Surgeons who work standing at a microscope must keep hips and forearms still for hours, and they tire. They need a mobile body support: a low platform to stand on, with hip supports and an arm rest that brace them. Their hands are sterile, so the height must change without hands during the operation; an assistant sets the hip width beforehand. Feet and knees need room close under the hips. Staff roll the stand between rooms on level floors and park it firmly without stooping.

Hospitals buy it from a medical dealer's catalogue. It is a premium product: steadiness and easy service come before price, but tooling must suit the volume. The maker has a general metal and plastics workshop and an assembly room, with regular suppliers of castings, mouldings, sections, upholstery, electronics, springs and finishes.

| Need | Target or limit |
|---|---|
| Yearly volume | 100 |
| User on the platform | 135 kg |
| Downward lean, anywhere on the arm rest | 300 N |
| Arm rest above the floor, under that lean | 1050 or lower to 1250 mm or higher |
| Running time over that range | 20 s at most |
| Duty | two full strokes in a row |
| Each hip support | 43 mm of travel, by hand, against 100 N |
| Overall width, depth | 720, 650 mm at most |
| Platform above the floor | 65 mm at most |
| Mass | 50 kg at most |
| Parking and freeing | by foot, 200 N at most |
| Meeting an obstacle, up or down | stops; the empty stand doesn't tip |
| Mains | 100 V AC, two-pole outlet without earth, 170 VA at most |
| Protection | stand IPX1; any control on the floor IPX6 |
| Safety standard | IEC 60601-1 |

**Design reasoning**

**What leans on what**

The user puts 1325 N on the platform. The hardest case above it is one elbow on the end of the arm rest. The rest is 640 mm wide, so its tip lies 320 mm from the column's axis, and 300 N gives 300 × 0.32 = 96 N m. Tube, column and their joints must carry that at every height. Each hip support takes 100 N outward.

**A deck that is also ballast**

The platform is one steel plate, 600 × 480 × 7.94 mm and two ears in front, under a 0.61 mm stainless tread. Its cut area of about 0.28 m² weighs 18 kg, two fifths of the stand, and that weight lies where it steadies most. A 12 mm plate would add 9 kg and break the 50 kg limit. An aluminium plate would give the ballast away. The tread lies 55 mm above the floor.

**Parking on feet**

Braked casters would be simpler, but a braked wheel can still swivel about its 9 mm trail, and the surgeon would feel it. Four separate screw feet mean stooping four times. So one lever under the deck swings 35°, and four links turn four face cams that push rubber-soled feet down 6 mm. This lifts the casters 2 mm clear. At the end of each cam the foot's dowel drops into a groove 0.4 mm deep, where the load holds it.

The soles reach 235 mm either side of the middle. A 135 kg user 300 mm out gives 1325 × 0.065 = 86 N m about their edge, against 432 × 0.235 = 102 N m from the stand's weight. That holds, narrowly, so the deck's sides run straight, 300 mm out. Sides bowed to 320 mm would let the user tilt it, with 1325 × 0.085 = 113 N m. Should it tilt all the same, the corner casters, 270 mm out, catch it after 2 mm.

The front casters stand on the deck's ears, 160 mm ahead of the column's axis. Even with their 9 mm trail turned back, the wheels touch the floor at 151 mm, just ahead of the arm rest's front edge at 150. Under the deck proper, at 67 mm, they would touch it at 58 and let about 500 N on that edge tip the empty stand, and the drive may push with 740. An ear is 70 mm wide, and 1325 N on its caster, with the wheel turned forward, would stress its root to 1325 × 67 / 735 = 121 MPa, a third of the steel's 355. The tread leaves the ears bare, as they aren't for standing: a user's whole weight there tilts the parked stand onto its front casters. That stays open: the ears need a guard or a no-step mark, and the model has neither yet.

**A short column between the knees**

The hips come nearly over the column, so the legs stand either side of it. A single sliding tube for the required 200 mm, with 5 mm of overrun at each end and glides 83 mm apart, needs an outer tube at least 311 mm long. That carries its 141 mm width up to 518 mm or more, between the knees. Three nested tubes, 141 × 176, 122 × 157 and 103 × 138 mm, keep the outer one to 244 mm, and its top to 451 mm. Below it a cast aluminium tee, its ribs 17 mm thick at the deck, leaves room for the feet.

**One spindle, one chain, twice the travel**

A spindle that moved the top directly would need 210 mm of travel, a 30 mm nut and a 54 mm gear housing: 294 mm, where the lowered column offers 263. So the nut drives only the middle tube. A roller chain round two sprockets on that tube ties the outer tube's foot to the inner stage, which moves twice as far.

The price is twice the force at the nut. For 1500 N at the rest, the Tr16x4 nut pushes 3000 N. At 0.1 friction the spindle needs 3000 × 7 mm × 0.196 = 4.1 N m; the bronze worm wheel is rated at 8. Through a 25:1 worm gear of about 62 % efficiency that is 0.26 N m, or about 0.27 with the bearings' drag, and the motor gives 0.35. Speed is 3000 / 25 × 4 × 2 = 960 mm/min, or 16 mm/s.

There is no brake. The thread's lead angle is 5.2° and its friction angle about 5.9°, which is close, so the worm gear and a shorted motor back it up.

**No shake in extruded tubes**

Machined guide rails would need machined tubes. Instead each sliding stage runs greased on 16 acetal pads, in two rows of eight. Half are fixed; the others are M14 screws, which a key reaches at full height through plugged holes in the next tube. Extrusion tolerance and wear are both taken up there. The elbow case loads a row with 96 / 0.083 = 1160 N, shared by two pads. On a screw's 110 mm² face that is 5.3 MPa.

**Hips and forearms**

A bent steel tube, 34 × 3 mm, stands in a split clamp on the column. The elbow case stresses it to 96 000 / 2084 = 46 MPa. It carries a folded steel crossbar, swept back 9° on each side, and two posts for the arm rest.

Each hip pad rides on two 12 mm rods inside the crossbar, moved by a Tr12x3 screw and a knob. A quick clamp would be faster, but it could slip under a lean; the screw holds where it is left. Against 100 N it needs about 0.2 N m, and 14 turns cover the travel. The gap between the pads runs from 295 to 380 mm. A rolled 6.35 mm aluminium plate backs the foam; 100 N at 160 mm gives 16 000 / 699 = 23 MPa across its outer screw holes.

**Power without an earth**

The two-pole outlet calls for double insulation. A bought, encapsulated medical supply takes the sheathed mains cord directly, and everything beyond it runs at 24 V or less. A two-core coiled cord in front of the column feeds the motor, which rides in the inner tube. It plugs in at both ends, so it is changed from outside. The foot switch is bought, rated IPX6, with a four-core screened cord.

**Stopping at an obstacle**

Going up, the controller stops at 0.4 A over the running current, and a separate latch holds the push to about 880 N, or 970 N when cold. Going down, the drive can pull on the rest with no more than a spring's 83 N: the chain's inner anchor lifts off against that spring and opens a switch. A latching button cuts the 24 V.

**Making a hundred a year**

Plates are laser-cut, and folded where needed; blocks are milled and pins turned. The pedestal is sand-cast, with 1° of draft. The column rims are milled from ABS plate, which needs no mould. Cap, knobs and lever grip are hollow shapes and get simple moulds, with draft and even walls. Pads and rest are self-skinning foam, poured over their plates. Motor, worm gear, chain, bearings, casters and supply are bought.

**From deck to arm rest**

Casters, feet, lever and links go under the deck, then the tread is glued on. The column is built round its drive, bolted to the pedestal, and both go onto the bare deck plate. Supply case, cap, tube with crossbar, slides and arm rest follow. The feet unscrew from below without touching the tread.

**Verdict**

The model that follows doesn't yet have four changes that I call for, a contact strip that stops the lowering, feet that lift higher, a latch that is steady against heat, and a guard or no-step mark on the ears, and it can't be released without them.

- 135 kg user: midway between the feet the plate's narrowest section, 310 mm without its holes, bears 1325 × 426 / 4 / 3257 = 43 MPa of 355. Anywhere on the tread the stand keeps to its feet by calculation, narrowly at the sides; to be tested under load.
- 300 N lean: tube and glides hold by calculation, at 46 MPa of the steel's 235 and 5.3 of acetal's 60 or so; starting under it is to be tested. It draws an estimated 2.7 A, and the latch may cut at 2.8 A when hot. That is too close, so the latch's threshold must first be made steady against heat.
- Height: 1024 to 1274 mm, met by the empty stand; under the lean, to be tested.
- Time: met, 200 / 16 = 12.5 s. Each press runs 5 s at most, so it takes three presses.
- Duty: met, 31 s of the motor's 60 s.
- Hip supports: met, 43 mm along the slide, with about 0.2 N m at the knob against 100 N.
- Size: met, 640 mm wide across the arm rest, and 190 + 428 = 618 mm deep from the ears to the lever in mid-swing.
- Platform: met, 55 mm.
- Mass: to be weighed once changed. It is 44 kg now; foot switch and cords may bring it to 47.
- Parking force: to be tested; estimated under 150 N.
- Obstacles: missed downward, and to be tested, with thin margins. Upward I expect 740 N at most. On its casters the stand takes that push on the rest's front between the wheels; on its feet it tips at about 1150. Downward I expect 240 N plus any lean, and tipping at 270 under the rest's front, but at 432 × 0.235 / 0.555 = 183 N under its tip. A contact strip under rest, crossbar, knobs and pads must stop the lowering at a touch and yield while the motor runs down, and its lead needs a way down the tube.
- Mains: 100 V met; input to be measured. The motor takes 24 × 3.4 = 82 W at most.
- IPX1 and IEC 60601-1: to be tested. IPX6: met by the foot switch's rating.
- Cost: not costed.

One weakness in rolling can't stay. The raised soles clear the floor by only 4 mm, so the stand is lifted over cords and thresholds. If it is blocked, an estimated 65 to 80 N at the rest starts to tip it, where casters under the deck proper would allow 35 to 45, so it is pushed low down with the column lowered. Rolling is missed wherever the stand's own 5.4 mm cord lies in the way: the feet must lift clear of it. With 8 mm of travel the notches would be 8.6 mm deep in cams of 9.53 mm, so the cams, the parking force and the mass, which has only 3 kg to spare, have to be worked out anew.

design.py (build123d, millimetres) builds the pieces and their assembly, and ends with product, the parts list, where each made piece names the folder of its shop programs. Its other words: bodies: what moves as one, the first standing still; joins: how the copies of a body hold; joints: a tree, each at 0 in the pose drawn; stops: copies that meet at the end of a range; loops: pins that close a linkage; couples: gears, screws, belts and cables; followers: pushed along until they touch; springs: their two ends; cables: drawn only; order: each copy with the way it comes from, and how far; show: about six seconds of the product at work; carries: the load of its use; yearly: how many are made in a year; spec: the ratings, loads, sizes and flows of such a product; drives: what moves each axis; tools: tool points with their payload. Part 1 of 5:

FILE: design.py
"""A deck on casters with a floor lock, a three-stage electric column, two pelvic pads and an arm rest."""

import functools
from math import acos, atan, atan2, ceil, cos, degrees, dist, floor, hypot, pi, radians, sin, tan
from typing import NamedTuple

from build123d import *


# The origin is on the floor under the column; the surgeon stands at -y and faces +y.
X, Y, Z, MINUS_X, MINUS_Y, MINUS_Z = (1, 0, 0), (0, 1, 0), (0, 0, 1), (-1, 0, 0), (0, -1, 0), (0, 0, -1)
ON, UNDER = (Align.CENTER, Align.CENTER, Align.MIN), (Align.CENTER, Align.CENTER, Align.MAX)
QUADRANTS = [(1, 1), (-1, 1), (-1, -1), (1, -1)]


def polar(radius, angle):
    return radius * cos(radians(angle)), radius * sin(radians(angle))


def slope(angle):
    return tan(radians(angle))


# ---- Holes: ISO metric coarse threads, ISO 273 clearances, countersinks for ISO 10642
PITCH = {3: 0.5, 4: 0.7, 5: 0.8, 6: 1, 8: 1.25, 12: 1.5, 14: 1, 19: 1}  # fine from M12 on: cable glands, glide adjusters and the stop switch
TAP_DRILL = {3: 2.5, 4: 3.3, 5: 4.2, 6: 5, 8: 6.8, 14: 13}
CLEARANCE = {3: 3.4, 4: 4.5, 5: 5.5, 6: 6.6, 8: 9, 12: 12.2, 19: 19.3}
SUNK_HEAD = 2.24  # head over thread diameter
MOULD_DRAFT, CORE_DRAFT, SHUT_OFF_DRAFT = 1, 0.6, 4
DRILL_POINT = 0.3  # point length over diameter
LEAD_IN = 0.4  # the chamfer at the mouth of each seat
PRESS = 0.02  # a seat for a dowel or a bearing is so much under size


class Drilled(NamedTuple):
    """A hole from its mouth along a direction; depth is that of the full diameter."""

    at: tuple
    along: tuple
    d: float
    depth: float
    tap: float = 0
    tap_depth: float = 0
    sink: float = 0
    ream: float = 0
    flat: bool = False


def tapped(at, along, size, length):
    return Drilled(at, along, TAP_DRILL[size], length + 3 * PITCH[size], size, length)


def tapped_through(at, along, size, wall):
    return tapped(at, along, size, wall + 2.5 * PITCH[size])


def clear(at, along, size, wall):
    return Drilled(at, along, CLEARANCE[size], wall + 1)


def sunk(at, along, size, wall):
    return Drilled(at, along, CLEARANCE[size], wall + 1, sink=SUNK_HEAD * size)


def reamed(at, along, d, depth):
    return Drilled(at, along, round(d - 0.2, 1) if d <= 13 else d - 0.5, depth, sink=d + 2 * LEAD_IN, ream=d)


def tight(at, along, d, depth):
    """Reamed under size, for a dowel or a bearing's outer ring."""
    return reamed(at, along, d, depth)._replace(ream=d - PRESS)


def bored(at, along, d, depth):
    """A seat with a flat floor."""
    return Drilled(at, along, round(d) - 0.5, depth, sink=d + 2 * LEAD_IN, ream=d, flat=True)


def counterbore(at, along, d, depth):
    return Drilled(at, along, d, depth, flat=True)


# ---- Deck
DECK_W, DECK_D, DECK_TOP = 600, 480, 55  # on its feet; on the casters it stands 2 lower
DECK_FRONT, DECK_CORNER_R = 102, 30
EAR_FROM, EAR_FRONT = 230, 190  # an ear at each side carries a front caster
DECK_REAR, DECK_MID = DECK_FRONT - DECK_D, DECK_FRONT - DECK_D / 2
NOTCH_HALF, NOTCH_D, NOTCH_R = 90, 50, 50
BAY_HALF, BAY_BACK, BAY_R = 43, 32, 1  # the supply case hangs through this bay
DECK_T, TREAD_T = 7.94, 0.61  # steel plate under a stainless tread
DECK_EDGE_BREAK, TREAD_EDGE_BREAK = 0.3, 0.2  # chamfers on the plate's lower edge and the tread's upper
PLATE_TOP = DECK_TOP - TREAD_T
DECK_UNDER = PLATE_TOP - DECK_T
TREAD_HOLE_D = 14  # round the heads of the rear casters' screws
TREAD_GAP = 0.5  # the tread stops short of the pedestal, and silicone fills the joint

# ---- Casters
LOCK_LIFT = 2
CASTER_D, CASTER_H, CASTER_ROOM_D, CASTER_ROOM_H, CASTER_LIP = 50, 25, 44, 13, 3
WHEEL_D, WHEEL_W, WHEEL_AXLE_D, TRAIL = 26, 13, 6, 9
CORNER_CASTERS = [(x * 270, 160 if y > 0 else DECK_MID - 205) for x, y in QUADRANTS]  # the front wheels stay ahead of the arm rest's edge, however they turn
MIDDLE_CASTER = (0, -25)
CASTERS = [*CORNER_CASTERS, MIDDLE_CASTER]
CASTER_HEADING = -60

# ---- Floor lock: a crank under the deck's middle turns four face cams, which push the feet down
LEVER_SWING, CRANK_R, CRANK_T, CRANK_ARM_W, CRANK_HUB_D, CRANK_BORE = 35, 52, 4.76, 18, 56, 20
TONGUE_W, TONGUE_L, LEVER_STOP_R, LEVER_STOP_D, LEVER_STOP_L = 32, 150, 120, 8, 20
LEVER_W, LEVER_WALL, LEVER_R, LEVER_FROM, LEVER_TO = 20, 2, 3, 95, 275
GRIP_W, GRIP_FROM, GRIP_TO, GRIP_KNOB_L, GRIP_WALL, GRIP_RISE = 26, 175, 290, 66, 2.6, 21
GRIP_TOE_R, GRIP_SADDLE_R = 3.5, 4  # outside corners; those inside are one wall less
GRIP_PIN_AT, GRIP_PIN, GRIP_RIB_AT, GRIP_RIB_T = (195, 235), (4, 24), (248, 268), 1.4
SKID_AT, SKID_D, SKID_H, SKID_STEM = 257, 16, 5, 6  # meets the floor if someone stands on the lever
FOOT_OFFSET, FOOT_D, FOOT_TRAVEL, SOLE_T, SOLE_BORE = 213, 45, 6, 6, 30
CAM_D, CAM_BORE, CAM_T, CAM_ARM, CAM_ARM_W, THRUST_T = 37, 27.1, 9.53, 31, 16, 1.5
CAM_RAMP = (4.5, -5, -12.4)  # across the notch: land's edge, foot of the ramp, far wall
DETENT = 0.4  # locked, each dowel lies so deep in a groove across the land, and the load holds it there
CAM_NOTCH_D, CAM_NOTCH_R, DETENT_D = DETENT + FOOT_TRAVEL + 0.2, 3.2, 6.35
CAM_LOCKED, CAM_SWING = 214, 57  # the arm's bearing at the rear right foot, and how far the lever turns it
LINK_Z = DECK_UNDER - THRUST_T - CAM_T  # underside of cams and crank
LINK_W, LINK_T, PIN_D, PIN_COLLAR = 16, 3.04, 8, 1
LINK_WASHER = (8.4, 16, 1.6)  # ISO 7089 M8
LINK_END_PLAY = 0.4  # between link and washer, which are both as rolled
DOWEL_D, DOWEL_L = 6, 45  # ISO 8734
DOWEL_Z = LINK_Z + DETENT - DOWEL_D / 2
# Each foot is an open sleeve on a stainless post, with room for grit; a spring in the post lifts it by its dowel, up to the deck
POST_D, POST_END, POST_SLOT, POST_SCREW_AT, POST_SCREW_L, POST_DRAIN = 26.8, 13.5, 6.1, 9, 40, 4  # heights above the floor
POST_SLOT_RELIEF = 1  # room under the dowel while it crosses the cam's land; cam and thrust ring are as rolled
CUP_TOP, CUP_BORE, CUP_SLEEVE, CUP_FLAT = DECK_UNDER - FOOT_TRAVEL, CAM_D + 0.4, 27, 11.5
CUP_FLAT_Z = LINK_Z - FOOT_TRAVEL - 0.5
SPRING_SEAT, SPRING_BORE, SPRING_D, SPRING_WIRE, SPRING_COILS, SPRING_FREE = 16, 10, 9.4, 1, 6, 24  # 13 N with the foot right up, which weighs 1 N
SPRING_WASHER = (4.3, 9, 0.8)  # ISO 7089 M4
SPRING_L = DOWEL_Z - DOWEL_D / 2 - SPRING_WASHER[2] - SPRING_SEAT
E_CLIP = {5: (11, 0.7), 6: (12, 0.7), 9: (18.5, 1.1)}  # DIN 6799 by groove: outside, thickness
PIVOT_D, PIVOT_HEAD_D, PIVOT_HEAD_H, PIVOT_BUSH_D = 16, 28, 7, 40
PIVOT_END_PLAY = 0.5  # between the bush and the deck; the crank's plate is as rolled, and may be 0.25 over
CRANK_PIN = polar(CRANK_R, -LEVER_SWING / 2)
CAM_PIN = (FOOT_OFFSET + polar(CAM_ARM, CAM_LOCKED)[0], -FOOT_OFFSET + polar(CAM_ARM, CAM_LOCKED)[1])
LINK_L = dist(CRANK_PIN, CAM_PIN)

# ---- Pedestal: a cast tee of ribs under a plate
COLUMN_Z, SEAT_T, CAST_DRAFT, CAST_FILLET, CAST_STOCK = 202, 8, 1, 7, 2
RIB_T, RIB_REAR, CROSS_Y, CROSS_HALF, RIB_ROOT_R = 17, -81, 24, 63, 14  # at the deck
PEDESTAL_H = COLUMN_Z - PLATE_TOP  # its milled foot stands on the bare deck plate
PEDESTAL_BOLTS = [(0, -68), (0, 20), (-51, CROSS_Y), (51, CROSS_Y)]
BOLT_L, BOLT_RELIEF = 45, 16  # the threads begin deep in the ribs, which gives the bolts length to stretch

# ---- Supply case of welded steel, measured from the cross rib's face at the deck
CASE_W, CASE_WALL, CASE_BEND_R, CASE_BOTTOM, CASE_TOP, CASE_KNEE, CASE_D, CASE_SLOPE = 84, 1.9, 2, -43, 130, 17, 67, 11.5
LID_T, LID_TOP, LID_BEND_R, LID_SCREW_X, LID_SCREW_END, CASE_LIP = 1.9, CASE_TOP - 1, 10, 32, 11, 18
HOOD_FROM, HOOD_L, HOOD_H = 7, 38, 16
LID_STANDOFF, BOARD_STANDOFF, CLINCH_NUT = (4, 7.1, 4), (3, 4.2, 8), (5.4, 7.9)  # self-clinching: thread, outside and length; shank and body
GASKET_T, GASKET_GAP, GASKET_W = 3, LID_STANDOFF[2] - CASE_WALL, 4  # the lid seats on its four standoffs and squeezes the foam by 30 %
SEAL_WASHER, SEAL_GAP = (12, 17, 1.2), 1  # bore, outside and free thickness, under the gland and each socket
CASE_SCREWS = [(x * 33, 119) for x in (-1, 1)]
MAINS_ENTRY, PEDAL_ENTRY, MOTOR_ENTRY = (29, 44), (39, 65), (29, 102)  # y and z on the left cheek
GLAND_THREAD, GLAND_L, GLAND_NUT_H, JACK_DEPTH, CORD_PLUG_L = 8, 22, 4, 12, 26
PSU, PSU_AT, PSU_GRIP_L = (58, 35, 98), (10, CASE_WALL, -39), 6
PSU_SCREWS = [(PSU_AT[0] + x * 22, z) for z in (-15, 33) for x in (-1, 1)]  # the lower two go into nuts, the upper two into the rib
BOARD_T, BOARD_W, BOARD_H, BOARD_X, BOARD_Z = 1.6, 66, 50, 6, 85
BOARD_HOLES = [(x * (BOARD_W / 2 - 4.5), y * (BOARD_H / 2 - 4.5)) for x, y in QUADRANTS]
DC_SOCKET, MOTOR_SOCKET, PEDAL_SOCKET = (27, 8), (-4, 19.5), (27, -13)  # pin 1 on the control board
VH_PITCH, XH_PITCH = 3.96, 2.5  # JST VH and XH plugs: two ways for the supply, three for the motor and five for the foot switch
STOP_AT, STOP_THREAD, STOP_BEZEL, STOP_BODY, STOP_CAP_D, STOP_TRAVEL = 96, 19, (22, 1.5), (15, 22), 15, 2  # a flat stop button in the lid, so far from its top
STOP_SEAL, STOP_SEAL_GAP, STOP_NUT, STOP_THREAD_L = (19, 22, 0.6), 0.5, (22, 3), 11

# ---- Column
WORKING_STROKE, OVERRUN, RAISED = 250, 5, 148  # the end switches open OVERRUN short of each stop
STROKE = WORKING_STROKE + 2 * OVERRUN
OUTER_W, OUTER_D, TUBE_STEP, TUBE_CORNER_R, CROWN, CROWN_R = 141, 176, 9.5, 10, 3, 500
OUTER_L, MIDDLE_L, INNER_L, RIM_H, RIM_PLAY, RIM_CHAMFER = 244, 240, 244, 8, 0.9, 1.2
WIPER_T, WIPER_W, WIPER_SQUEEZE, WIPER_RELIEF = 1, 6.5, 0.4, 1.6  # a rubber lip lies flush in each rim's top and bends against the next tube
WIPER_REBATE = WIPER_W + 0.2
TUBE_WALL, SLIDEWAY_W, PORT_D, PORT_R, PORT_DEPTH = 3.5, 36, TAP_DRILL[5], 4.1, 4.5
FOOT_PLATE_T, PLATE_T, PLATE_GAP = 4.76, 6.35, 6
# The tubes run greased on acetal glides, two rows of eight to a stage. Those at the rear and left are fixed. Those at the front and right
# are screws, cut tight so that they stay as set: at full height a key reaches them through plugged holes in the next tube, and turns them
# out 7 degrees past touching; the thin walls are the spring, and a stage then drags with about 50 N. Wear is taken up likewise
GLIDE_D, GLIDE_T, GLIDE_CHAMFER, GLIDE_SQUEEZE, GLIDE_FROM_CORNER, GLIDE_LEVELS, PEG_D, PEG_L = 16, 3.9, 0.8, 0.01, 17, (10, 93), 8, 4
ADJUSTER_D, ADJUSTER_L, ADJUSTER_KEY, ACCESS_PLUG = 14, 8, 4, (6, 5)  # M14 x 1, 0.6 of take-up at full thread; the plugs are set screws
FOOT_WINDOW_W, FOOT_WINDOWS = 104, [(-49, 46), (38, 68)]  # middle and depth
FOOT_VENT, FOOT_VENT_X = (14, 6), 10  # two notches in the rear edge, through which the column breathes
RIM_PIN_L, RIM_PIN_UP = 12, 5
OUTER_Z = COLUMN_Z + FOOT_PLATE_T
MIDDLE_Z = OUTER_Z + PLATE_GAP + PLATE_T + RAISED / 2  # foot of the middle tube
INNER_Z = MIDDLE_Z + PLATE_T + RAISED / 2
TOP_Z = INNER_Z + INNER_L

# ---- Lift drive
# Motor 3000 rpm / 25 x lead 4 x chain 2 = 16 mm/s. Worm gear, spindle and chain are packed with synthetic EP grease:
# at a friction of 0.05 in the gear and 0.1 in the nut, 0.27 of the motor's 0.35 N m lift 1500 N. At rest both lock themselves.
SPINDLE_AT = (12, 33)
SPINDLE_D, SPINDLE_LEAD = 16, 4  # Tr16x4
NUT_W, NUT_L, NUT_EDGE_R, NUT_FLOAT, NUT_PLAY, NUT_ROOF, NUT_LOCK = 24, 30, 3.3, 1, 0.2, 8, (3, 36)  # the square nut floats sideways in a pocket, between floor and roof
END_WASHER = (6.4, 18, 1.6)  # ISO 7093
MODULE, WHEEL_TEETH, WHEEL_FACE, WHEEL_D_OVER, WORM_D, WORM_L, BACKLASH = 1.25, 25, 12, 34.5, 14, 22, 0.15
WORM_LEAD = pi * MODULE
LEAD_ANGLE = degrees(atan(MODULE / WORM_D))
WHEEL_PITCH_D = MODULE * WHEEL_TEETH
WORM_X, WORM_Z = -(WORM_D + WHEEL_PITCH_D) / 2, -27  # from the spindle's axis and the console's top
CONSOLE_X, CONSOLE_HALF, CONSOLE_H, CONSOLE_ROOF, ROOF_BORE = (-43, 23), 23, 54, 3, 26
THRUST_BEARING, GUIDE_BEARING, WORM_BEARING = (12, 32, 10, 18.4), (15, 35, 11, 21.4), (6, 22, 7, 10.5)  # 7201, 6202, 636: bore, outside, width, inner ring
WHEEL_BORE, WHEEL_HUB_D, WHEEL_PIN_D, WHEEL_PIN_Z, WORM_PIN_D, WORM_PIN_Y = 14, 20, 4, -38, 2, -16.5
WORM_COVER_W, WORM_COVER_BORE = 28, 16
CONSOLE_SCREWS = [(x, y) for x in (16, -37) for y in (-17, 17)]
RETAINER_T, RETAINER_BORE, RETAINER_SCREWS = 3.04, 28, [(x * 16, y * 17) for x, y in QUADRANTS]
MOTOR_D, MOTOR_L, MOTOR_PILOT_D, MOTOR_SCREW_AT = 50, 70, 19, 17
CARRIER_X, CARRIER_Y, CARRIER_L, CARRIER_BORE = (-22, 18), (-32, 18), 180, 20  # from the spindle's axis
CARRIER_SCREWS = [(-16, -25), (12, -25), (-16, 12), (12, 12)]
NUT_Z = CARRIER_L - NUT_ROOF - NUT_PLAY - NUT_L
SPINDLE_L = PLATE_T + INNER_L - NUT_Z + STROKE / 2  # its end washer meets the nut at full height
CHAIN_PITCH, ROLLER_D, CHAIN_H, CHAIN_PIN_D = 9.525, 6.35, 8.26, 3.28  # ISO 606 06B-1
CHAIN_WIDTHS = (5.72, 8.53, 10.96)  # between the inner plates, over them, and over the thickest outer plates
DUPLEX_GRIP, DUPLEX_PLATE_T, DUPLEX_CLIP, DUPLEX_PIN_ENDS = 18.9, 1.05, (20, 7, 0.5), (1.2, 2.6)  # a 06B-2 connecting link: between its plates; its spring clip; its pins beyond each plate
SPROCKET_TEETH, SPROCKET_T, CHAIN_SPAN_LINKS = 10, 4.76, 15
SPROCKET_R, CHAIN_SPAN = CHAIN_PITCH / 2 / sin(pi / SPROCKET_TEETH), CHAIN_SPAN_LINKS * CHAIN_PITCH
AXLE_X, AXLE_Z, AXLE_D, AXLE_PRESS, AXLE_COLLAR = -8, 26, 12, 17, 5
BUSH, BUSH_SHOULDER_D = (12, 16, 15), 19  # bore, outside, length
CHAIN_X, CHAIN_Y = SPINDLE_AT[0] + AXLE_X, SPINDLE_AT[1] + CARRIER_Y[0] - AXLE_COLLAR - BUSH[2] / 2
ANCHOR_X, ANCHOR_W, ANCHOR_H, ANCHOR_RAMP, ROD_OFFSET, ROD_D, SPIGOT_D = (-4, 21.5), DUPLEX_GRIP - 0.2, 18, (1.5, 2.5), 13.5, 14, 10
ANCHOR_WASHER = (6.4, 17, 3)  # DIN 7349 M6
# The drive only pushes. The chain presses the inner anchor down on its rod's shoulder; if the rest is held up while it is lowered, the
# anchor lifts off against a spring and opens the safety switch, with room left for the motor to run down
LIFT_OFF, LIFT_OFF_SPRING, LIFT_OFF_SPRING_L = 6, (15, 1.6, 7, 39), 24  # outside, wire, coils and free length: 59 N seated, 83 N at the stop
SPRING_CAP_D, SPRING_CAP_T = 11.4, 2
ANCHOR_LINK = 6  # the outer link of each run that is pinned to an anchor
ANCHOR_END = CHAIN_SPAN - (ANCHOR_LINK + 0.5) * CHAIN_PITCH - RAISED / 2  # an anchor's distance from a sprocket's axis on the lower stop
FIXED_ROD_AT, INNER_ROD_AT = (CHAIN_X + SPROCKET_R + ROD_OFFSET, CHAIN_Y), (CHAIN_X - SPROCKET_R - ROD_OFFSET, CHAIN_Y)
FIXED_ROD_L = PLATE_GAP + PLATE_T + AXLE_Z + CHAIN_SPAN - ANCHOR_END - ANCHOR_H / 2
INNER_ROD_L = AXLE_Z + ANCHOR_END - ANCHOR_H / 2 - PLATE_T
LIMIT_BOARD_W, LIMIT_BOARD_Y, LIMIT_BOARD_L, LIMIT_SCREW_Y, LIMIT_SCREW_Z = 28, -8, INNER_L + PLATE_T - 1, -11, (-10, -44)  # from the console
TONGUE_X, TONGUE_BOARD_W, TONGUE_TOP = -5.5, 12, 16  # the board's tongue carries the supply socket up through the top plate, to under the cap
LIMIT_IN_SOCKET, LIMIT_OUT_SOCKET = (TONGUE_X, 4), (-11, -83)  # where the leads end on the limit board
SWITCH_BODY, SWITCH_PLUNGER, SWITCH_TRAVEL, SWITCH_PINS = (6.4, 20, 9.5), (3, 3.5), 3, (-8.8, 0, 7.3)
SWITCH_LEAD, BOARD_SLOT_W, BOARD_SLOT_PLAY = 4.2, 5, 0.2  # a switch opens SWITCH_LEAD from the trip's middle, which presses it in by 2
TRIP_Z, TRIP_L, TRIP_BASE, TRIP_H, TRIP_LAND, TRIP_RAMP, TRIP_T, TRIP_SCREW_AT = 154, 48, 5, 10, 3, 10, 9.53, 17
SAFETY_PRESS, SAFETY_GAP, SAFETY_PINS_BEHIND = 1.6, 0.3, 2.5  # the anchor's ramp stands SAFETY_GAP off the plunger, and its flank presses it in by SAFETY_PRESS
CORD_WINDOW, CORD_WINDOW_AT = (19.6, 16.4), (SPINDLE_AT[0] + CONSOLE_X[0] - 4.8, SPINDLE_AT[1] + LIMIT_BOARD_Y - TONGUE_X)
COLLAR_WALL, COLLAR_PLAY, COLLAR_LEDGE, COLLAR_H = 1.1, 0.15, 1, 10  # lines the window, 1.6 from the socket's solder tails, and stands above the plate against drips

# ---- Cap, tube and their foot
CAP_W, CAP_D, CAP_H, CAP_TOP_W, CAP_SKIRT, CAP_REAR_H, CAP_LEAN, CAP_CROWN, CAP_R, CAP_WALL = 107, 142, 97, 52, 13, 17, 1.5, 2.5, 6.5, 3
CAP_ENTRY = (-24, 32)  # on the front
STEM_PLAY, STEM_SEAL_CORD, STEM_SEAL_SEAT, SLEEVE_WALL = 0.2, 2.5, (2, 3.3), 2  # a sleeve in the cap squeezes an O-ring on the tube by 20 %, over the socket
FLANGE_T, FLANGE_W, FLANGE_Y, FLANGE_BOLTS = 7.94, 93, (-50, 66), [(-38, 56.5), (38, 56.5), (-30, -38), (30, -38)]
SOCKET_W, SOCKET_LUG, SOCKET_L, SOCKET_SLIT, JAW_FROM, JAW_GAP = 42, 32.5, 56, 2, 6, 7  # a split clamp; its front jaw stands free of the flange
CLAMP_X, CLAMP_Z, STEM_SCREW_Z = 24.5, (25, 46), 35  # two M8 screws draw it shut; an M6 screw in the tube's hole sets the head square
STEM_D, STEM_WALL, STEM_Y, STEM_LEAN, STEM_BEND_R = 34, 3, 42, 16.5, 100
STEM_UPRIGHT, STEM_SLANT = 245, 154
STEM_END = (STEM_Y + polar(STEM_SLANT, STEM_LEAN)[1], STEM_UPRIGHT + polar(STEM_SLANT, STEM_LEAN)[0])
STEM_PLATE = (70, 38, 4.76)

# ---- Crossbar: a shallow V; u runs outward along a wing, v forward from its rear edge
BAR_Z = TOP_Z + PLATE_T + 417
BAR_Y, SWEEP, BAR_H, BAR_D, BAR_T, BAR_BEND_R, BAR_CENTRE_HALF, BAR_END = 74, 9, 90, 42, 3.04, 3.2, 48, 237
BAR_REAR = BAR_Y - BAR_CENTRE_HALF * slope(SWEEP)
WING_START = BAR_CENTRE_HALF / cos(radians(SWEEP))
COVER_T, COVER_NOTCH, END_PLATE_T = 1.52, (26, 17), 2.66
BLOCK_H, BLOCK_D, BLOCK_CHAMFER = BAR_H - 2 * BAR_T - 0.6, BAR_D - BAR_T, 3
INNER_BLOCK, END_BLOCK = (54, 70), (217, BAR_END)  # from and to along u
SLIDE_V, GUIDE_Z, GUIDE_D, GUIDE_SEAT = 15, 27, 12, 10
END_SCREWS = [(v, z) for v in (6, 33) for z in (-14, 14)]
PAD_TRAVEL, PAD_OPEN = 43, {"right": 12, "left": 40}
CARRIAGE_L, CARRIAGE_H, CARRIAGE_V, CARRIAGE_WINDOW = END_BLOCK[0] - INNER_BLOCK[1] - PAD_TRAVEL, 80, (-11.5, 29), (46, 78, 72)
PAD_SCREW_D, PAD_SCREW_LEAD, JOURNAL_D, PAD_NUT = 12, 3, 8, (20, 22)  # Tr12x3
SMALL_BUSH, THRUST_WASHER = (8, 12, 12), (8.4, 16, 1.6)  # ISO 2795 and ISO 7089
FLANGED_BUSH = (12, 15, 16, 18, 1.5)  # bore, outside, length, and the flange's diameter and thickness
BACKER_SCREWS = [(u, z) for u in (10, 36) for z in (-13, 13)]  # from the carriage's inner end
BRACKET_T, BRACKET_BEND_R, BRACKET_SCREW, BRACKET_DEPTH, BRACKET_LEG = 1.9, 2, (-6.5, 21), 41, 78
BRACKET_INSIDE, BRACKET_CROWN = CARRIAGE_H + 2 * BRACKET_BEND_R, 4.5  # its rear edge bows toward the pad
KNOB_FROM, KNOB_L, KNOB_D, KNOB_TIP_D, KNOB_FLUTES, KNOB_SEAT, SHAFT_FLAT = 241, 54, 50, 42, 8, 24, 3
KNOB_FLUTE_R, KNOB_FLUTE_DEPTH, KNOB_WALL, KNOB_HUB_D, KNOB_RIB = 12, 1.2, 2.5, 12, 1.2
KNOB_ROOT_R = 1.3  # where ribs, hub and wall meet

# ---- Pads, as the right one stands when wide open; heights from the crossbar's middle
PAD_IN, PAD_END, PAD_BACK, PAD_OUT, PAD_FOOT_OUT, PAD_WAIST = 190, 56, 211, 273, 236, (246, -25)
PAD_TOP, PAD_LEG, PAD_LOBE, PAD_RIM, PAD_EDGE_R, PAD_LIP_R = 80, -51, -110, 8, 7, 5
PAD_FACE_Y, PAD_FACE_SWEEP, PAD_CORNER_R, PAD_BACK_R, PAD_CROWN_Z, PAD_CROWN = 33, 13, 50, 68, -22, 11
PAD_REAR = (-95, -115, -106)  # at top, belly and foot
PAD_PULL, PAD_RAMP = 55, (107, 167)  # the lower edge drops between these, seen along the bearing PAD_PULL
BACKER_T, BACKER_FROM, BACKER_LEG, BACKER_INSET, BACKER_R = 6.35, 74, -42, 10, 8  # a rolled plate behind the whole cushion
BACKER_KEY_D, BACKER_KEYS = 12, [(u, z) for u in (89, 109) for z in (-26, 26)]  # the foam keys into these

# ---- Arm rest
REST_W, REST_T, REST_FRONT, REST_REAR, REST_THROAT = 640, 24, 150, -50, 44
REST_EDGE = [(13, 0), (3.5, 4.5), (0, 10), (4, 16), (15, 21), (32, REST_T)]  # inset and height: the cushion thins toward its edge
REST_Z = BAR_Z + 102
POST_U, POST_V, POST_LEAN, POST_SECTION, POST_WALL, POST_R = 179, 20, 17, (44, 16), 1.5, 6
SADDLE, SADDLE_SCREW_AT = (100, 30, 4.76), 42
POST_H = REST_Z - SADDLE[2] - BAR_Z - BAR_H / 2
SADDLE_U = POST_U + POST_H * slope(POST_LEAN)
CORE_T, CORE_INSET, CORE_KEY_D = 7.94, 18, 16

# ---- Foot switch and cords
PEDAL_AT, PEDAL_TURN, PEDAL_TILT, PEDAL_PLATE, PEDAL_BAR, PEDAL_BAR_AT, PEDAL_TRAVEL = (-460, 24, 23), -5, 9.5, (222, 168, 3), (22, 88, 7), 53, 3
COIL_FROM, COIL_TO, COIL_R, COIL_TURNS, CORD_D = (-69, 104, 212), (-26, 104, TOP_Z - 16), 9, 34, 5.4
COIL_SAG, COIL_RISE = (-93, 80, 180), (-24, 117, TOP_Z + 14)  # its tails pass these points
MAINS_PLUG_AT, MAINS_PLUG_TURN, PEDAL_CORD_X = (60, 175), 0, 95
MAINS_CORD = [((-40, 160, 3), (-1, -0.3, 0)), ((-115, 118, 58), (-0.5, -1, 0.5)), ((-136, 88, 76), (0, -1, 0.5)), ((-110, 73, 92), (1, 0, 0.3))]  # points and headings
PEDAL_CORD = [((-346, 128, 24), (0.5, 0.8, 0.6)), ((-306, 148, 68), (1, 0, 0.6)), ((-250, 118, 84), (1, -0.65, 0.33)), ((-195, 80, 103), (1, -0.3, 0.4))]  # over the deck's left ear


# ==== Shapes that many pieces share


def turned(profile):
    """The (radius, z) profile revolved about Z."""
    with BuildPart() as part:
        with BuildSketch(Plane.XZ):
            Polygon(*profile, align=None)
        revolve(axis=Axis.Z)
    return part.part


def ring(bore, outside, length):
    with BuildPart() as part:
        with BuildSketch():
            Circle(outside / 2)
            Circle(bore / 2, mode=Mode.SUBTRACT)
        extrude(amount=length)
    return part.part


def aimed(at, along):
    """The place whose +Z points along."""
    return Location(Plane(origin=at, z_dir=along))


def mouth(hole, lift=0):
    """The place of a screw that goes into the hole, its head lift above the mouth."""
    return aimed(hole.at, -Vector(hole.along)) * Pos(0, 0, lift)


def cutters(holes):
    """The room that drill, reamer, tap and countersink leave."""
    rooms = []
    for hole in holes:
        r = (hole.ream or hole.d) / 2
        if hole.sink:
            top = [(hole.sink / 2, 0), (r, r - hole.sink / 2)]
        elif hole.tap:
            top = [(hole.tap / 2, 0), (hole.tap / 2, -hole.tap_depth), (r, -hole.tap_depth)]
        else:
            top = [(r, 0)]
        rooms.append(mouth(hole) * turned([(0, 0), *top, (r, -hole.depth), (0, -hole.depth - DRILL_POINT * hole.d * (not hole.flat))]))
    return rooms


def corners(sketch, *points):
    """The sketch's vertices nearest to the points."""
    return [min(sketch.vertices(), key=lambda v: dist((v.X, v.Y), point)) for point in points]


def plate(flat, thickness, holes=()):
    """A laser-cut flat standing on z = 0, with the holes that are drilled afterwards."""
    with BuildPart() as part:
        extrude(flat, amount=thickness, dir=Z)
        if holes:
            add(cutters(holes), mode=Mode.SUBTRACT)
    return part.part


def drilled(blank, holes):
    with BuildPart() as part:
        add(blank)
        add(cutters(holes), mode=Mode.SUBTRACT)
    return part.part


class Groove(NamedTuple):
    """One right-handed start, which passes +X at z = 0; width is that of its root."""

    crest_d: float
    root_d: float
    lead: float
    angle: float
    width: float


def trapezoidal(d, lead, nut=False):
    """ISO 2904; the nut has the backlash."""
    width = round(0.366 * lead - 0.134, 2)
    return Groove(d - lead, d + 0.5, lead, 30, width + BACKLASH) if nut else Groove(d, d - lead - 0.5, lead, 30, width)


def helical_cutters(groove, start, end):
    """A copy of one turn at each lead between the two heights."""
    root = groove.root_d / 2
    mouth_r = groove.crest_d / 2 + (0.3 if groove.crest_d > groove.root_d else -0.3)
    half = groove.width / 2 + abs(mouth_r - root) * slope(groove.angle / 2)
    with BuildPart() as turn:
        with BuildLine():
            Helix(groove.lead, groove.lead, root)
        with BuildSketch(Plane.XZ):
            Polygon((root, -groove.width / 2), (mouth_r, -half), (mouth_r, half), (root, groove.width / 2), align=None)
        sweep(is_frenet=True)
    return [Pos(0, 0, k * groove.lead) * turn.part for k in range(floor((start - half) / groove.lead), ceil((end + half) / groove.lead))]


def bush_profile(bore, outside, length, edge=0.4):
    """A sintered bush's outside is r7, for a press in an H7 seat."""
    a, b = bore / 2, outside / 2 + 0.015
    return [(a + edge, 0), (b - edge, 0), (b, edge), (b, length - edge), (b - edge, length), (a + edge, length), (a, length - edge), (a, edge)]


def flanged_bush_profile(bore, outside, length, flange_d, flange_t):
    plain = bush_profile(bore, outside, length)
    return [plain[0], (flange_d / 2, 0), (flange_d / 2, flange_t), (plain[2][0], flange_t), *plain[3:]]


# ==== Standard parts
KEY = {3: 2.5, 4: 3, 5: 4, 6: 5, 8: 6}
CAP_HEAD = {3: 5.5, 4: 7, 5: 8.5, 6: 10, 8: 13}
BUTTON_HEAD = {4: (7.6, 2.2), 5: (9.5, 2.75)}


def screw(head, d, length, key):
    """A shank along -Z under the head's profile, with a hexagon socket."""
    tip = min(0.12 * d, 0.6)
    with BuildPart() as part:
        add(turned([*head, (d / 2, tip - length), (d / 2 - tip, -length), (0, -length)]))
        with BuildSketch(Plane.XY.offset(head[0][1])):
            RegularPolygon(key / 2, 6, major_radius=False)
        extrude(amount=-0.42 * d, mode=Mode.SUBTRACT)
    return part.part


@functools.cache
def cap_screw(d, length):
    r = CAP_HEAD[d] / 2
    return screw([(0, d), (r - d / 10, d), (r, 0.9 * d), (r, 0), (d / 2, 0)], d, length, KEY[d])


@functools.cache
def sunk_screw(d, length):
    r = SUNK_HEAD * d / 2
    return screw([(0, 0), (r, 0), (d / 2, d / 2 - r)], d, length, 0.63 * d)


@functools.cache
def button_screw(d, length):
    r, h = BUTTON_HEAD[d][0] / 2, BUTTON_HEAD[d][1]
    return screw([(0, h), (0.42 * r, h), (0.72 * r, 0.72 * h), (0.91 * r, 0.4 * h), (r, 0.15 * h), (r, 0), (d / 2, 0)], d, length, 0.62 * d)


@functools.cache
def set_screw(d, length):
    return screw([(0, 0), (d / 2, 0)], d, length, d / 2)


def make_clinch_nut():
    shank, body = CLINCH_NUT[0] / 2, CLINCH_NUT[1] / 2
    return turned([(2, -0.9), (shank, -0.9), (shank, 0), (body, 0), (body, 2), (2, 2)])


@functools.cache
def dowel(d, length):
    return turned([(0, 0), (0.4 * d, 0), (d / 2, d / 10), (d / 2, length - d / 10), (0.4 * d, length), (0, length)])


@functools.cache
def spring_pin(hole_d, length):
    """As it is sprung into its hole."""
    with BuildPart() as part:
        with BuildSketch():
            Circle(hole_d / 2)
            Circle(0.3 * hole_d, mode=Mode.SUBTRACT)
            Rectangle(hole_d, 0.15 * hole_d, align=(Align.MIN, Align.CENTER), mode=Mode.SUBTRACT)
        extrude(amount=length / 2, both=True)
    return part.part


@functools.cache
def e_clip(groove):
    outside, thickness = E_CLIP[groove]
    with BuildPart() as part:
        with BuildSketch():
            Circle(outside / 2)
            Circle(groove / 2, mode=Mode.SUBTRACT)
            Rectangle(outside, 0.85 * groove, align=(Align.MIN, Align.CENTER), mode=Mode.SUBTRACT)
        extrude(amount=thickness)
    return part.part


def inner_race(bearing):
    bore, _, width, shoulder = bearing
    return ring(bore, shoulder, width)


def outer_race(bearing):
    _, outside, width, shoulder = bearing
    a, b, c = shoulder / 2 + 0.05, (shoulder + 2 * outside) / 6, outside / 2
    return turned([(b, 0), (c, 0), (c, width), (b, width), (b, width - 0.3), (a, width - 0.3), (a, 0.3), (b, 0.3)])


@functools.cache
def make_gland():
    """M12 x 1.5 cable gland, its thread along -Z."""
    with BuildPart() as part:
        add(turned([(2.8, -GLAND_THREAD), (6, -GLAND_THREAD), (6, 5.5), (8.3, 5.5), (8.3, 16), (6, GLAND_L), (2.8, GLAND_L)]))
        with BuildSketch():
            RegularPolygon(7.5, 6, major_radius=False)
            Circle(2.8, mode=Mode.SUBTRACT)
        extrude(amount=3.5)
    return part.part


def lock_nut(d, across_flats, height):
    with BuildPart() as part:
        with BuildSketch():
            RegularPolygon(across_flats / 2, 6, major_radius=False)
            Circle(d / 2, mode=Mode.SUBTRACT)
        extrude(amount=-height)
    return part.part


def make_gland_nut():
    return lock_nut(12, 15, GLAND_NUT_H)


def make_stop_nut():
    return lock_nut(STOP_THREAD, *STOP_NUT)


# ==== Deck and casters
LOCK = Pos(0, DECK_MID, 0)
LEVER = LOCK * Rot(0, 0, -90 - LEVER_SWING / 2) * Pos(0, 0, LINK_Z)  # +X along the lever, which stands locked
QUARTERS = [LOCK * Rot(0, 0, 90 * k) for k in range(4)]
FEET = [quarter * Pos(FOOT_OFFSET, -FOOT_OFFSET, 0) * Rot(0, 0, CAM_LOCKED - CAM_SWING / 2) for quarter in QUARTERS]
STOP_BEARING = LEVER_SWING / 2 + 90 - degrees(acos((TONGUE_W + LEVER_STOP_D) / 2 / LEVER_STOP_R))
LEVER_STOPS = [(x * polar(LEVER_STOP_R, STOP_BEARING)[1], DECK_MID - polar(LEVER_STOP_R, STOP_BEARING)[0]) for x in (-1, 1)]


def plan_of(place, x=0, y=0):
    point = (place * Pos(x, y, 0)).position
    return point.X, point.Y


CASTER_HOLES = [sunk((x, y, DECK_T), MINUS_Z, 6, DECK_T) for x, y in CORNER_CASTERS]
CASTER_THREAD = tapped_through((*MIDDLE_CASTER, 0), Z, 6, DECK_T)
POST_HOLES = [tapped_through((*plan_of(foot, x), 0), Z, 5, DECK_T) for foot in FEET for x in (-POST_SCREW_AT, POST_SCREW_AT)]
PIVOT_THREAD = tapped_through((0, DECK_MID, 0), Z, 6, DECK_T)
STOP_HOLES = [tight((x, y, DECK_T), MINUS_Z, LEVER_STOP_D, DECK_T + 2) for x, y in LEVER_STOPS]
PEDESTAL_HOLES = [sunk((x, y, 0), Z, 8, DECK_T) for x, y in PEDESTAL_BOLTS]
DECK_HOLES = [*CASTER_HOLES, CASTER_THREAD, *POST_HOLES, PIVOT_THREAD, *STOP_HOLES, *PEDESTAL_HOLES]


def deck_flat(ears=True):
    half = DECK_W / 2
    front = [(half, EAR_FRONT), (EAR_FROM, EAR_FRONT), (EAR_FROM, DECK_FRONT)] if ears else [(half, DECK_FRONT)]
    notch = [(NOTCH_HALF + NOTCH_D, DECK_REAR), (NOTCH_HALF, DECK_REAR + NOTCH_D)]
    bay = [(BAY_HALF, DECK_FRONT), (BAY_HALF, BAY_BACK)]
    both = lambda *points: [(side * x, y) for x, y in points for side in (1, -1)]
    with BuildSketch() as flat:
        with BuildLine():
            Polyline((0, DECK_REAR + NOTCH_D), *notch[::-1], (half, DECK_REAR), *front, *bay, (0, BAY_BACK))
            mirror(about=Plane.YZ)
        make_face()
        fillet(corners(flat, *both((half, DECK_REAR), *front, notch[0])), DECK_CORNER_R)
        fillet(corners(flat, *both(notch[1])), NOTCH_R)
        fillet(corners(flat, *both(*bay)), BAY_R)
    return flat.sketch


def make_deck_plate():
    with BuildPart() as part:
        add(plate(deck_flat(), DECK_T, DECK_HOLES))
        chamfer(part.faces().sort_by(Axis.Z)[0].outer_wire().edges(), DECK_EDGE_BREAK)
    return part.part


def tread_flat():
    with BuildSketch() as flat:
        add(deck_flat(ears=False))
        with Locations(*CORNER_CASTERS[2:]):
            Circle(TREAD_HOLE_D / 2, mode=Mode.SUBTRACT)
        add(offset(rib_section(0), TREAD_GAP, mode=Mode.PRIVATE), mode=Mode.SUBTRACT)
    return flat.sketch


def open_rim(face):
    """The edges of the tread's outline, in order, but for those that lie against the pedestal."""
    return [edge for edge in face.outer_wire().order_edges() if abs(edge.center().X) > 2 * CROSS_HALF or not RIB_REAR - RIB_T < edge.center().Y < CROSS_Y + RIB_T]


def make_tread():
    with BuildPart() as part:
        extrude(tread_flat(), amount=TREAD_T, dir=Z)
        top = part.faces().sort_by(Axis.Z)[-1]
        chamfer([*open_rim(top), *top.inner_wires().edges()], TREAD_EDGE_BREAK)
    return part.part


WHEEL_Z = LOCK_LIFT + WHEEL_D / 2 - DECK_UNDER  # the caster's pieces hang from the deck's underside


def make_caster_housing():
    with BuildPart() as part:
        Cylinder(CASTER_D / 2, CASTER_H, align=UNDER)
        with Locations((0, 0, -CASTER_H)):
            Cylinder(CASTER_ROOM_D / 2, CASTER_ROOM_H, align=ON, mode=Mode.SUBTRACT)
        Cylinder(3, 10.5, align=UNDER, mode=Mode.SUBTRACT)
    return part.part


def make_caster_fork():
    room, lip = CASTER_ROOM_D / 2 - 0.1, -CASTER_H - 0.3
    with BuildPart() as part:
        add(turned([(0, CASTER_ROOM_H - CASTER_H), (room, CASTER_ROOM_H - CASTER_H), (room, lip), (CASTER_D / 2 - 1, lip), (CASTER_D / 2 - 1, lip - CASTER_LIP), (0, lip - CASTER_LIP)]))
        with BuildSketch(Plane.XY.offset(lip - CASTER_LIP)):
            Circle(room)
        with BuildSketch(Plane.XY.offset(WHEEL_Z - 6)):
            with Locations((TRAIL - 2, 0)):
                Circle(12)
        loft()
        with Locations(aimed((TRAIL, 0, WHEEL_Z), Y)):
            Cylinder(WHEEL_D / 2 + 0.5, WHEEL_W + 0.4, mode=Mode.SUBTRACT)
            Cylinder(WHEEL_AXLE_D / 2, WHEEL_W + 4)
    return part.part


def make_caster_wheel():
    with BuildPart() as part:
        Cylinder(WHEEL_D / 2, WHEEL_W)
        fillet(part.edges().filter_by(GeomType.CIRCLE), 2.5)
        Cylinder(WHEEL_AXLE_D / 2 + 0.05, WHEEL_W, mode=Mode.SUBTRACT)
    return part.part


# ==== Floor lock; post and cup have their heights from the floor
def groove_profile(r, groove, z):
    """A DIN 6799 groove that begins at z, in a profile that runs upward."""
    width = E_CLIP[groove][1] + 0.05
    return [(r, z), (groove / 2, z), (groove / 2, z + width), (r, z + width)]


FOOT_POST_PROFILE = [(0, POST_END), (POST_D / 2 - 0.4, POST_END), (POST_D / 2, POST_END + 0.4), (POST_D / 2, DECK_UNDER), (0, DECK_UNDER)]
FOOT_POST_HOLES = [clear((x, 0, DECK_UNDER), MINUS_Z, 5, DECK_UNDER - POST_END) for x in (-POST_SCREW_AT, POST_SCREW_AT)]
SPRING_POCKET = [counterbore((0, 0, DECK_UNDER), MINUS_Z, SPRING_BORE, DECK_UNDER - SPRING_SEAT), Drilled((0, 0, POST_END), Z, POST_DRAIN, SPRING_SEAT - POST_END + 1)]
POST_SLOT_Z = DOWEL_Z - DOWEL_D / 2 - DETENT - POST_SLOT_RELIEF


def make_foot_post():
    with BuildPart() as part:
        add(turned(FOOT_POST_PROFILE))
        with Locations((0, 0, POST_SLOT_Z)):
            Box(POST_SLOT, POST_D + 2, DECK_UNDER, align=ON, mode=Mode.SUBTRACT)
        add(cutters(FOOT_POST_HOLES + SPRING_POCKET), mode=Mode.SUBTRACT)
    return part.part


CAM_HOLES = [reamed((CAM_ARM, 0, 0), Z, PIN_D, CAM_T + 2)]
DETENT_AXIS = Rot(0, 0, -CAM_SWING / 2) * aimed((0, 0, DETENT - DETENT_D / 2), Y)


def cam_flat():
    with BuildSketch() as flat:
        Circle(CAM_D / 2)
        with Locations((CAM_ARM / 2, 0)):
            SlotCenterToCenter(CAM_ARM, CAM_ARM_W - 2)
        with Locations((CAM_ARM, 0)):
            Circle(CAM_ARM_W / 2)
        fillet(flat.vertices().filter_by(lambda v: abs(abs(v.Y) - CAM_ARM_W / 2 + 1) < 0.01), 1)
        Circle(CAM_BORE / 2, mode=Mode.SUBTRACT)
    return flat.sketch


def cam_notch():
    """The ramp on which the foot's dowel runs from the hollow down to the flat land."""
    land, foot, wall = CAM_RAMP
    with BuildSketch() as notch:
        Polygon((land, -1), (land, 0), (foot, CAM_NOTCH_D), (wall, CAM_NOTCH_D), (wall, -1), align=None)
        fillet(corners(notch, (foot, CAM_NOTCH_D), (wall, CAM_NOTCH_D)), CAM_NOTCH_R)
    return notch.sketch


def make_foot_cam():
    with BuildPart() as part:
        add(plate(cam_flat(), CAM_T, CAM_HOLES))
        for turn in (0, 180):
            extrude(Rot(0, 0, turn) * (Plane.XZ * cam_notch()), amount=CAM_D, dir=(0, cos(radians(turn)), 0), mode=Mode.SUBTRACT)
        with Locations(DETENT_AXIS):
            Cylinder(DETENT_D / 2, CAM_D + 2, mode=Mode.SUBTRACT)
    return part.part


def thrust_ring_flat():
    with BuildSketch() as flat:
        Circle(CAM_D / 2)
        Circle(CAM_BORE / 2, mode=Mode.SUBTRACT)
    return flat.sketch


def make_thrust_ring():
    return plate(thrust_ring_flat(), THRUST_T)


CUP_OUTSIDE = [(FOOT_D / 2, CUP_TOP), (FOOT_D / 2, SOLE_T)]
CUP_INSIDE = [(CUP_BORE / 2 + 0.5, CUP_TOP), (CUP_BORE / 2, CUP_TOP - 0.5), (CUP_BORE / 2, CUP_FLAT_Z - 0.5), (CUP_SLEEVE / 2 + 0.5, CUP_FLAT_Z - 0.5), (CUP_SLEEVE / 2, CUP_FLAT_Z - 1), (CUP_SLEEVE / 2, SOLE_T)]
CUP_HOLES = [tight((0, FOOT_D / 2, DOWEL_Z), MINUS_Y, DOWEL_D, FOOT_D + 2)]


def make_foot_cup():
    with BuildPart() as part:
        add(turned([*CUP_OUTSIDE, *CUP_INSIDE[::-1]]))
        with Locations((CUP_FLAT, 0, CUP_FLAT_Z)):
            Box(FOOT_D, FOOT_D, CUP_TOP, align=(Align.MIN, Align.CENTER, Align.MIN), mode=Mode.SUBTRACT)
        add(cutters(CUP_HOLES), mode=Mode.SUBTRACT)
    return part.part


def sole_flat():
    with BuildSketch() as flat:
        Circle(FOOT_D / 2)
        Circle(SOLE_BORE / 2, mode=Mode.SUBTRACT)
    return flat.sketch


def make_sole():
    return plate(sole_flat(), SOLE_T)


def make_foot_spring():
    return ring(SPRING_D - 2 * SPRING_WIRE, SPRING_D, SPRING_L)


LINK_HOLES = [reamed((x, 0, LINK_T), MINUS_Z, PIN_D, LINK_T + 2) for x in (0, LINK_L)]


def link_flat():
    with BuildSketch() as flat:
        with Locations((LINK_L / 2, 0)):
            SlotCenterToCenter(LINK_L, LINK_W)
    return flat.sketch


def make_lock_link():
    return plate(link_flat(), LINK_T, LINK_HOLES)


PIN_RUN_R, PIN_PRESS_R, PIN_CLIP_Z = PIN_D / 2 - 0.04, PIN_D / 2 + 0.02, -PIN_COLLAR - LINK_T - LINK_WASHER[2] - LINK_END_PLAY - E_CLIP[6][1]
LINK_PIN_PROFILE = [(0, PIN_CLIP_Z - 1.6), (PIN_RUN_R - 0.4, PIN_CLIP_Z - 1.6), (PIN_RUN_R, PIN_CLIP_Z - 1.2), *groove_profile(PIN_RUN_R, 6, PIN_CLIP_Z), (PIN_RUN_R, -PIN_COLLAR),
                    (5.5, -PIN_COLLAR), (5.5, 0), (PIN_PRESS_R, 0), (PIN_PRESS_R, CRANK_T - 0.5), (PIN_PRESS_R - 0.3, CRANK_T), (0, CRANK_T)]


def make_link_pin():
    return turned(LINK_PIN_PROFILE)


CRANK_HOLES = [reamed((0, 0, CRANK_T), MINUS_Z, CRANK_BORE, CRANK_T + 2), *(reamed((*polar(CRANK_R, 90 * k), 0), Z, PIN_D, CRANK_T + 2) for k in range(4))]


def crank_flat():
    with BuildSketch() as flat:
        Circle(CRANK_HUB_D / 2)
        SlotCenterToCenter(2 * CRANK_R, CRANK_ARM_W)
        SlotCenterToCenter(2 * CRANK_R, CRANK_ARM_W, rotation=90)
        RectangleRounded(TONGUE_L, TONGUE_W, 4, align=(Align.MIN, Align.CENTER))
        fillet(flat.vertices().filter_by(lambda v: abs(hypot(v.X, v.Y) - CRANK_HUB_D / 2) < 0.01), 6)
    return flat.sketch


def make_lock_crank():
    return plate(crank_flat(), CRANK_T, CRANK_HOLES)


PIVOT_H = DECK_UNDER - LINK_Z
PIVOT_BUSH_L = PIVOT_H - PIVOT_END_PLAY

PIVOT_PROFILE = [(0, -PIVOT_HEAD_H), (PIVOT_HEAD_D / 2 - 1, -PIVOT_HEAD_H), (PIVOT_HEAD_D / 2, 1 - PIVOT_HEAD_H), (PIVOT_HEAD_D / 2, 0), (PIVOT_D / 2 - 0.03, 0),
                 (PIVOT_D / 2 - 0.03, PIVOT_H - 0.5), (PIVOT_D / 2 - 0.5, PIVOT_H), (0, PIVOT_H)]
PIVOT_HOLE = clear((0, 0, -PIVOT_HEAD_H), Z, 6, PIVOT_H + PIVOT_HEAD_H)
PIVOT_BUSH_OUTSIDE = [(CRANK_BORE / 2 - 0.3, 0), (CRANK_BORE / 2 + 0.025, 0.5), (CRANK_BORE / 2 + 0.025, CRANK_T), (PIVOT_BUSH_D / 2, CRANK_T), (PIVOT_BUSH_D / 2, PIVOT_BUSH_L)]


def make_pivot():
    return drilled(turned(PIVOT_PROFILE), [PIVOT_HOLE])


def make_pivot_bush():
    return turned([(PIVOT_D / 2, 0), *PIVOT_BUSH_OUTSIDE, (PIVOT_D / 2, PIVOT_BUSH_L)])


SKID_HOLE = Drilled((SKID_AT, 0, -LEVER_W / 2), Z, SKID_STEM, LEVER_WALL + 2)
LEVER_TUBE_HOLES = [*(Drilled((x, LEVER_W / 2, 0), MINUS_Y, GRIP_PIN[0], LEVER_W + 2) for x in GRIP_PIN_AT), SKID_HOLE]


def make_lever_tube():
    with BuildPart() as part:
        with BuildSketch(Plane.YZ.offset(LEVER_FROM)):
            RectangleRounded(LEVER_W, LEVER_W, LEVER_R)
            RectangleRounded(LEVER_W - 2 * LEVER_WALL, LEVER_W - 2 * LEVER_WALL, LEVER_R - LEVER_WALL, mode=Mode.SUBTRACT)
        extrude(amount=LEVER_TO - LEVER_FROM)
        add(cutters(LEVER_TUBE_HOLES), mode=Mode.SUBTRACT)
    return part.part


GRIP_FLOOR = -LEVER_W / 2 - GRIP_WALL
GRIP_HOLES = [Drilled((x, GRIP_W / 2, 0), MINUS_Y, GRIP_PIN[0], GRIP_W + 2) for x in GRIP_PIN_AT]


def grip_body(inset):
    """A saddle over the tube, and the raised toe piece at its end; the saddle's open end leans, as the mould shuts on it."""
    with BuildPart() as saddle:
        with BuildSketch(Plane.XY.offset(GRIP_FLOOR)):
            with Locations((GRIP_TO - GRIP_KNOB_L / 2, 0)):
                Rectangle(GRIP_TO - GRIP_FROM - GRIP_KNOB_L / 2, GRIP_W - 2 * inset, align=(Align.MAX, Align.CENTER))
        extrude(amount=LEVER_W + 2 * GRIP_WALL - inset, taper=MOULD_DRAFT)
        fillet(saddle.edges().filter_by(Axis.X).group_by(Axis.Z)[-1], GRIP_SADDLE_R - inset)
        split(bisect_by=Plane((GRIP_FROM, 0, GRIP_FLOOR), Y, Vector(X).rotate(Axis.Y, SHUT_OFF_DRAFT)))
    with BuildPart() as body:
        with BuildSketch(Plane.XY.offset(GRIP_FLOOR)):
            with Locations((GRIP_TO - GRIP_KNOB_L / 2, 0)):
                SlotOverall(GRIP_KNOB_L - 2 * inset, GRIP_W - 2 * inset)
        extrude(amount=LEVER_W + GRIP_WALL + GRIP_RISE - inset, taper=MOULD_DRAFT)
        fillet(body.edges().group_by(Axis.Z)[-1], GRIP_TOE_R - inset)
        add(saddle.part)
    return body.part


def grip_hollow():
    """Two ribs stand the toe piece on the tube."""
    with BuildPart() as hollow:
        add(grip_body(GRIP_WALL))
        with BuildSketch(Plane.XY.offset(LEVER_W / 2)):
            with Locations(*((x, 0) for x in GRIP_RIB_AT)):
                Rectangle(GRIP_RIB_T, GRIP_W)
        extrude(amount=GRIP_RISE, taper=-CORE_DRAFT, mode=Mode.SUBTRACT)
    return hollow.part


def grip_moulding():
    with BuildPart() as part:
        add(grip_body(0))
        add(grip_hollow(), mode=Mode.SUBTRACT)
    return part.part


def make_lever_grip():
    return drilled(grip_moulding(), GRIP_HOLES)


def make_lever_skid():
    stem = SKID_STEM / 2
    barb = [(stem, -LEVER_WALL), (stem + 0.4, -LEVER_WALL), (stem - 0.6, -LEVER_WALL - 4), (0, -LEVER_WALL - 4)]
    return turned([(0, SKID_H), (SKID_D / 2 - 2, SKID_H), (SKID_D / 2, SKID_H - 2), (SKID_D / 2, 0), (stem, 0), *barb])


# ==== The column's sections; stage 0 is the outer tube, 1 the middle and 2 the inner
def column_corner(inset):
    """Where the crowned faces would meet, and their peaks on the two axes."""
    peak_x, peak_y = (size / 2 + (CROWN_R - inset) * (1 / cos(radians(CROWN)) - 1) - inset for size in (OUTER_W, OUTER_D))
    k = slope(CROWN)
    return (peak_x - k * peak_y) / (1 - k * k), (peak_y - k * peak_x) / (1 - k * k), peak_x, peak_y


def column_outline(inset, corner_r=TUBE_CORNER_R):
    x, y, peak_x, peak_y = column_corner(inset)
    peaks = [(peak_x, 0), (0, peak_y), (-peak_x, 0), (0, -peak_y)]
    tips = [(i * x, j * y) for i, j in QUADRANTS]
    with BuildSketch() as outline:
        Polygon(*(point for pair in zip(peaks, tips) for point in pair), align=None)
        fillet(corners(outline, *peaks), CROWN_R - inset)
        fillet(corners(outline, *tips), corner_r)
    return outline.sketch


def side_ports(stage, y, depth):
    peak_x = column_corner(stage * TUBE_STEP)[2]
    return [(i * round(peak_x - y * slope(CROWN) - depth, 1), j * y) for i, j in QUADRANTS]


END_PORT_X = 26
END_PORTS = [(i * END_PORT_X, j * round(column_corner(0)[3] - END_PORT_X * slope(CROWN) - PORT_DEPTH, 1)) for i, j in QUADRANTS]
INNER_PORTS = [side_ports(2, 37 if i > 0 else 45, 7.4)[k] for k, (i, _) in enumerate(QUADRANTS)]  # clear of the adjusters on the right, and of the cord's window on the left
PORTS = [side_ports(0, 45, PORT_DEPTH) + END_PORTS, side_ports(1, 36, PORT_DEPTH), INNER_PORTS]  # M5 screw ports


# ==== Pedestal, from the deck plate's top
SUPPLY = Pos(0, CROSS_Y + RIB_T / 2, PLATE_TOP) * Rot(-CAST_DRAFT, 0, 0) * Pos(0, 0, TREAD_T)  # the case lies against the drafted rib
ON_RIB, INTO_RIB = Pos(0, 0, -PLATE_TOP) * SUPPLY, (0, *polar(-1, -CAST_DRAFT))
RIB_AT_SCREWS = RIB_T + 2 * (TREAD_T + CASE_SCREWS[0][1] + CAP_HEAD[4]) * slope(CAST_DRAFT)  # at the upper rim of their heads
CASE_HOLES = [sunk(tuple((ON_RIB * Pos(x, -RIB_AT_SCREWS, z)).position), tuple(-Vector(INTO_RIB)), 4, RIB_AT_SCREWS) for x, z in CASE_SCREWS]
PSU_THREADS = [tapped(tuple((ON_RIB * Pos(x, 0, z)).position), INTO_RIB, 4, 10) for x, z in PSU_SCREWS[2:]]
PEDESTAL_FOOT_HOLES = [hole for x, y in PEDESTAL_BOLTS for hole in (tapped((x, y, 0), Z, 8, BOLT_L - DECK_T + 2), counterbore((x, y, 0), Z, CLEARANCE[8], BOLT_RELIEF))]
PEDESTAL_SEAT_HOLES = [clear((x, y, PEDESTAL_H), MINUS_Z, 5, SEAT_T) for x, y in PORTS[0]]


def rib_section(z):
    grow = z * slope(CAST_DRAFT)
    half = RIB_T / 2 + grow
    right = [(half, RIB_REAR - grow), (half, CROSS_Y - half), (CROSS_HALF + grow, CROSS_Y - half), (CROSS_HALF + grow, CROSS_Y + half)]
    points = right + [(-x, y) for x, y in right[::-1]]
    with BuildSketch() as section:
        Polygon(*points, align=None)
        fillet(corners(section, points[1], points[-2]), RIB_ROOT_R - grow)
        fillet(corners(section, points[0], *points[2:-2], points[-1]), 5 + grow)
    return Pos(0, 0, z) * section.sketch


def pedestal_casting(stock):
    """Stock stands on the two faces that are milled."""
    under = PEDESTAL_H - SEAT_T
    taper = (SEAT_T + stock) * slope(CAST_DRAFT)
    with BuildPart() as ribs:
        loft([rib_section(-stock), rib_section(under)], ruled=True)
        with Locations((0, 0, under)):
            Box(2 * OUTER_W, 2 * OUTER_D, SEAT_T + stock, align=ON)
        fillet(ribs.faces().filter_by(Axis.Z).sort_by(Axis.Z)[1].inner_wires()[0].edges(), CAST_FILLET)
        edge = SEAT_T * slope(CAST_DRAFT)
        loft([Pos(0, 0, -stock) * column_outline(edge + (under + stock) * slope(CAST_DRAFT) / 10), Pos(0, 0, under) * column_outline(edge), Pos(0, 0, PEDESTAL_H + stock) * column_outline(edge - taper)], ruled=True, mode=Mode.INTERSECT)
    return ribs.part


def make_pedestal():
    return drilled(pedestal_casting(0), [*PEDESTAL_FOOT_HOLES, *PEDESTAL_SEAT_HOLES, *CASE_HOLES, *PSU_THREADS])


# ==== Supply case and what it holds
LID_TOP_D = CASE_D - (LID_TOP - CASE_KNEE) * slope(CASE_SLOPE)
CASE_SLANT_L = (LID_TOP - CASE_KNEE) / cos(radians(CASE_SLOPE))
LID_ENDS = [Plane((0, CASE_D, CASE_BOTTOM), MINUS_X, Y), Plane((0, LID_TOP_D, LID_TOP), X, (0, *polar(1, CASE_SLOPE)))]  # on its inner face, y toward the knee
LID_SEATS = [Location(end) * Pos(x, LID_SCREW_END) for end in LID_ENDS for x in (-LID_SCREW_X, LID_SCREW_X)]
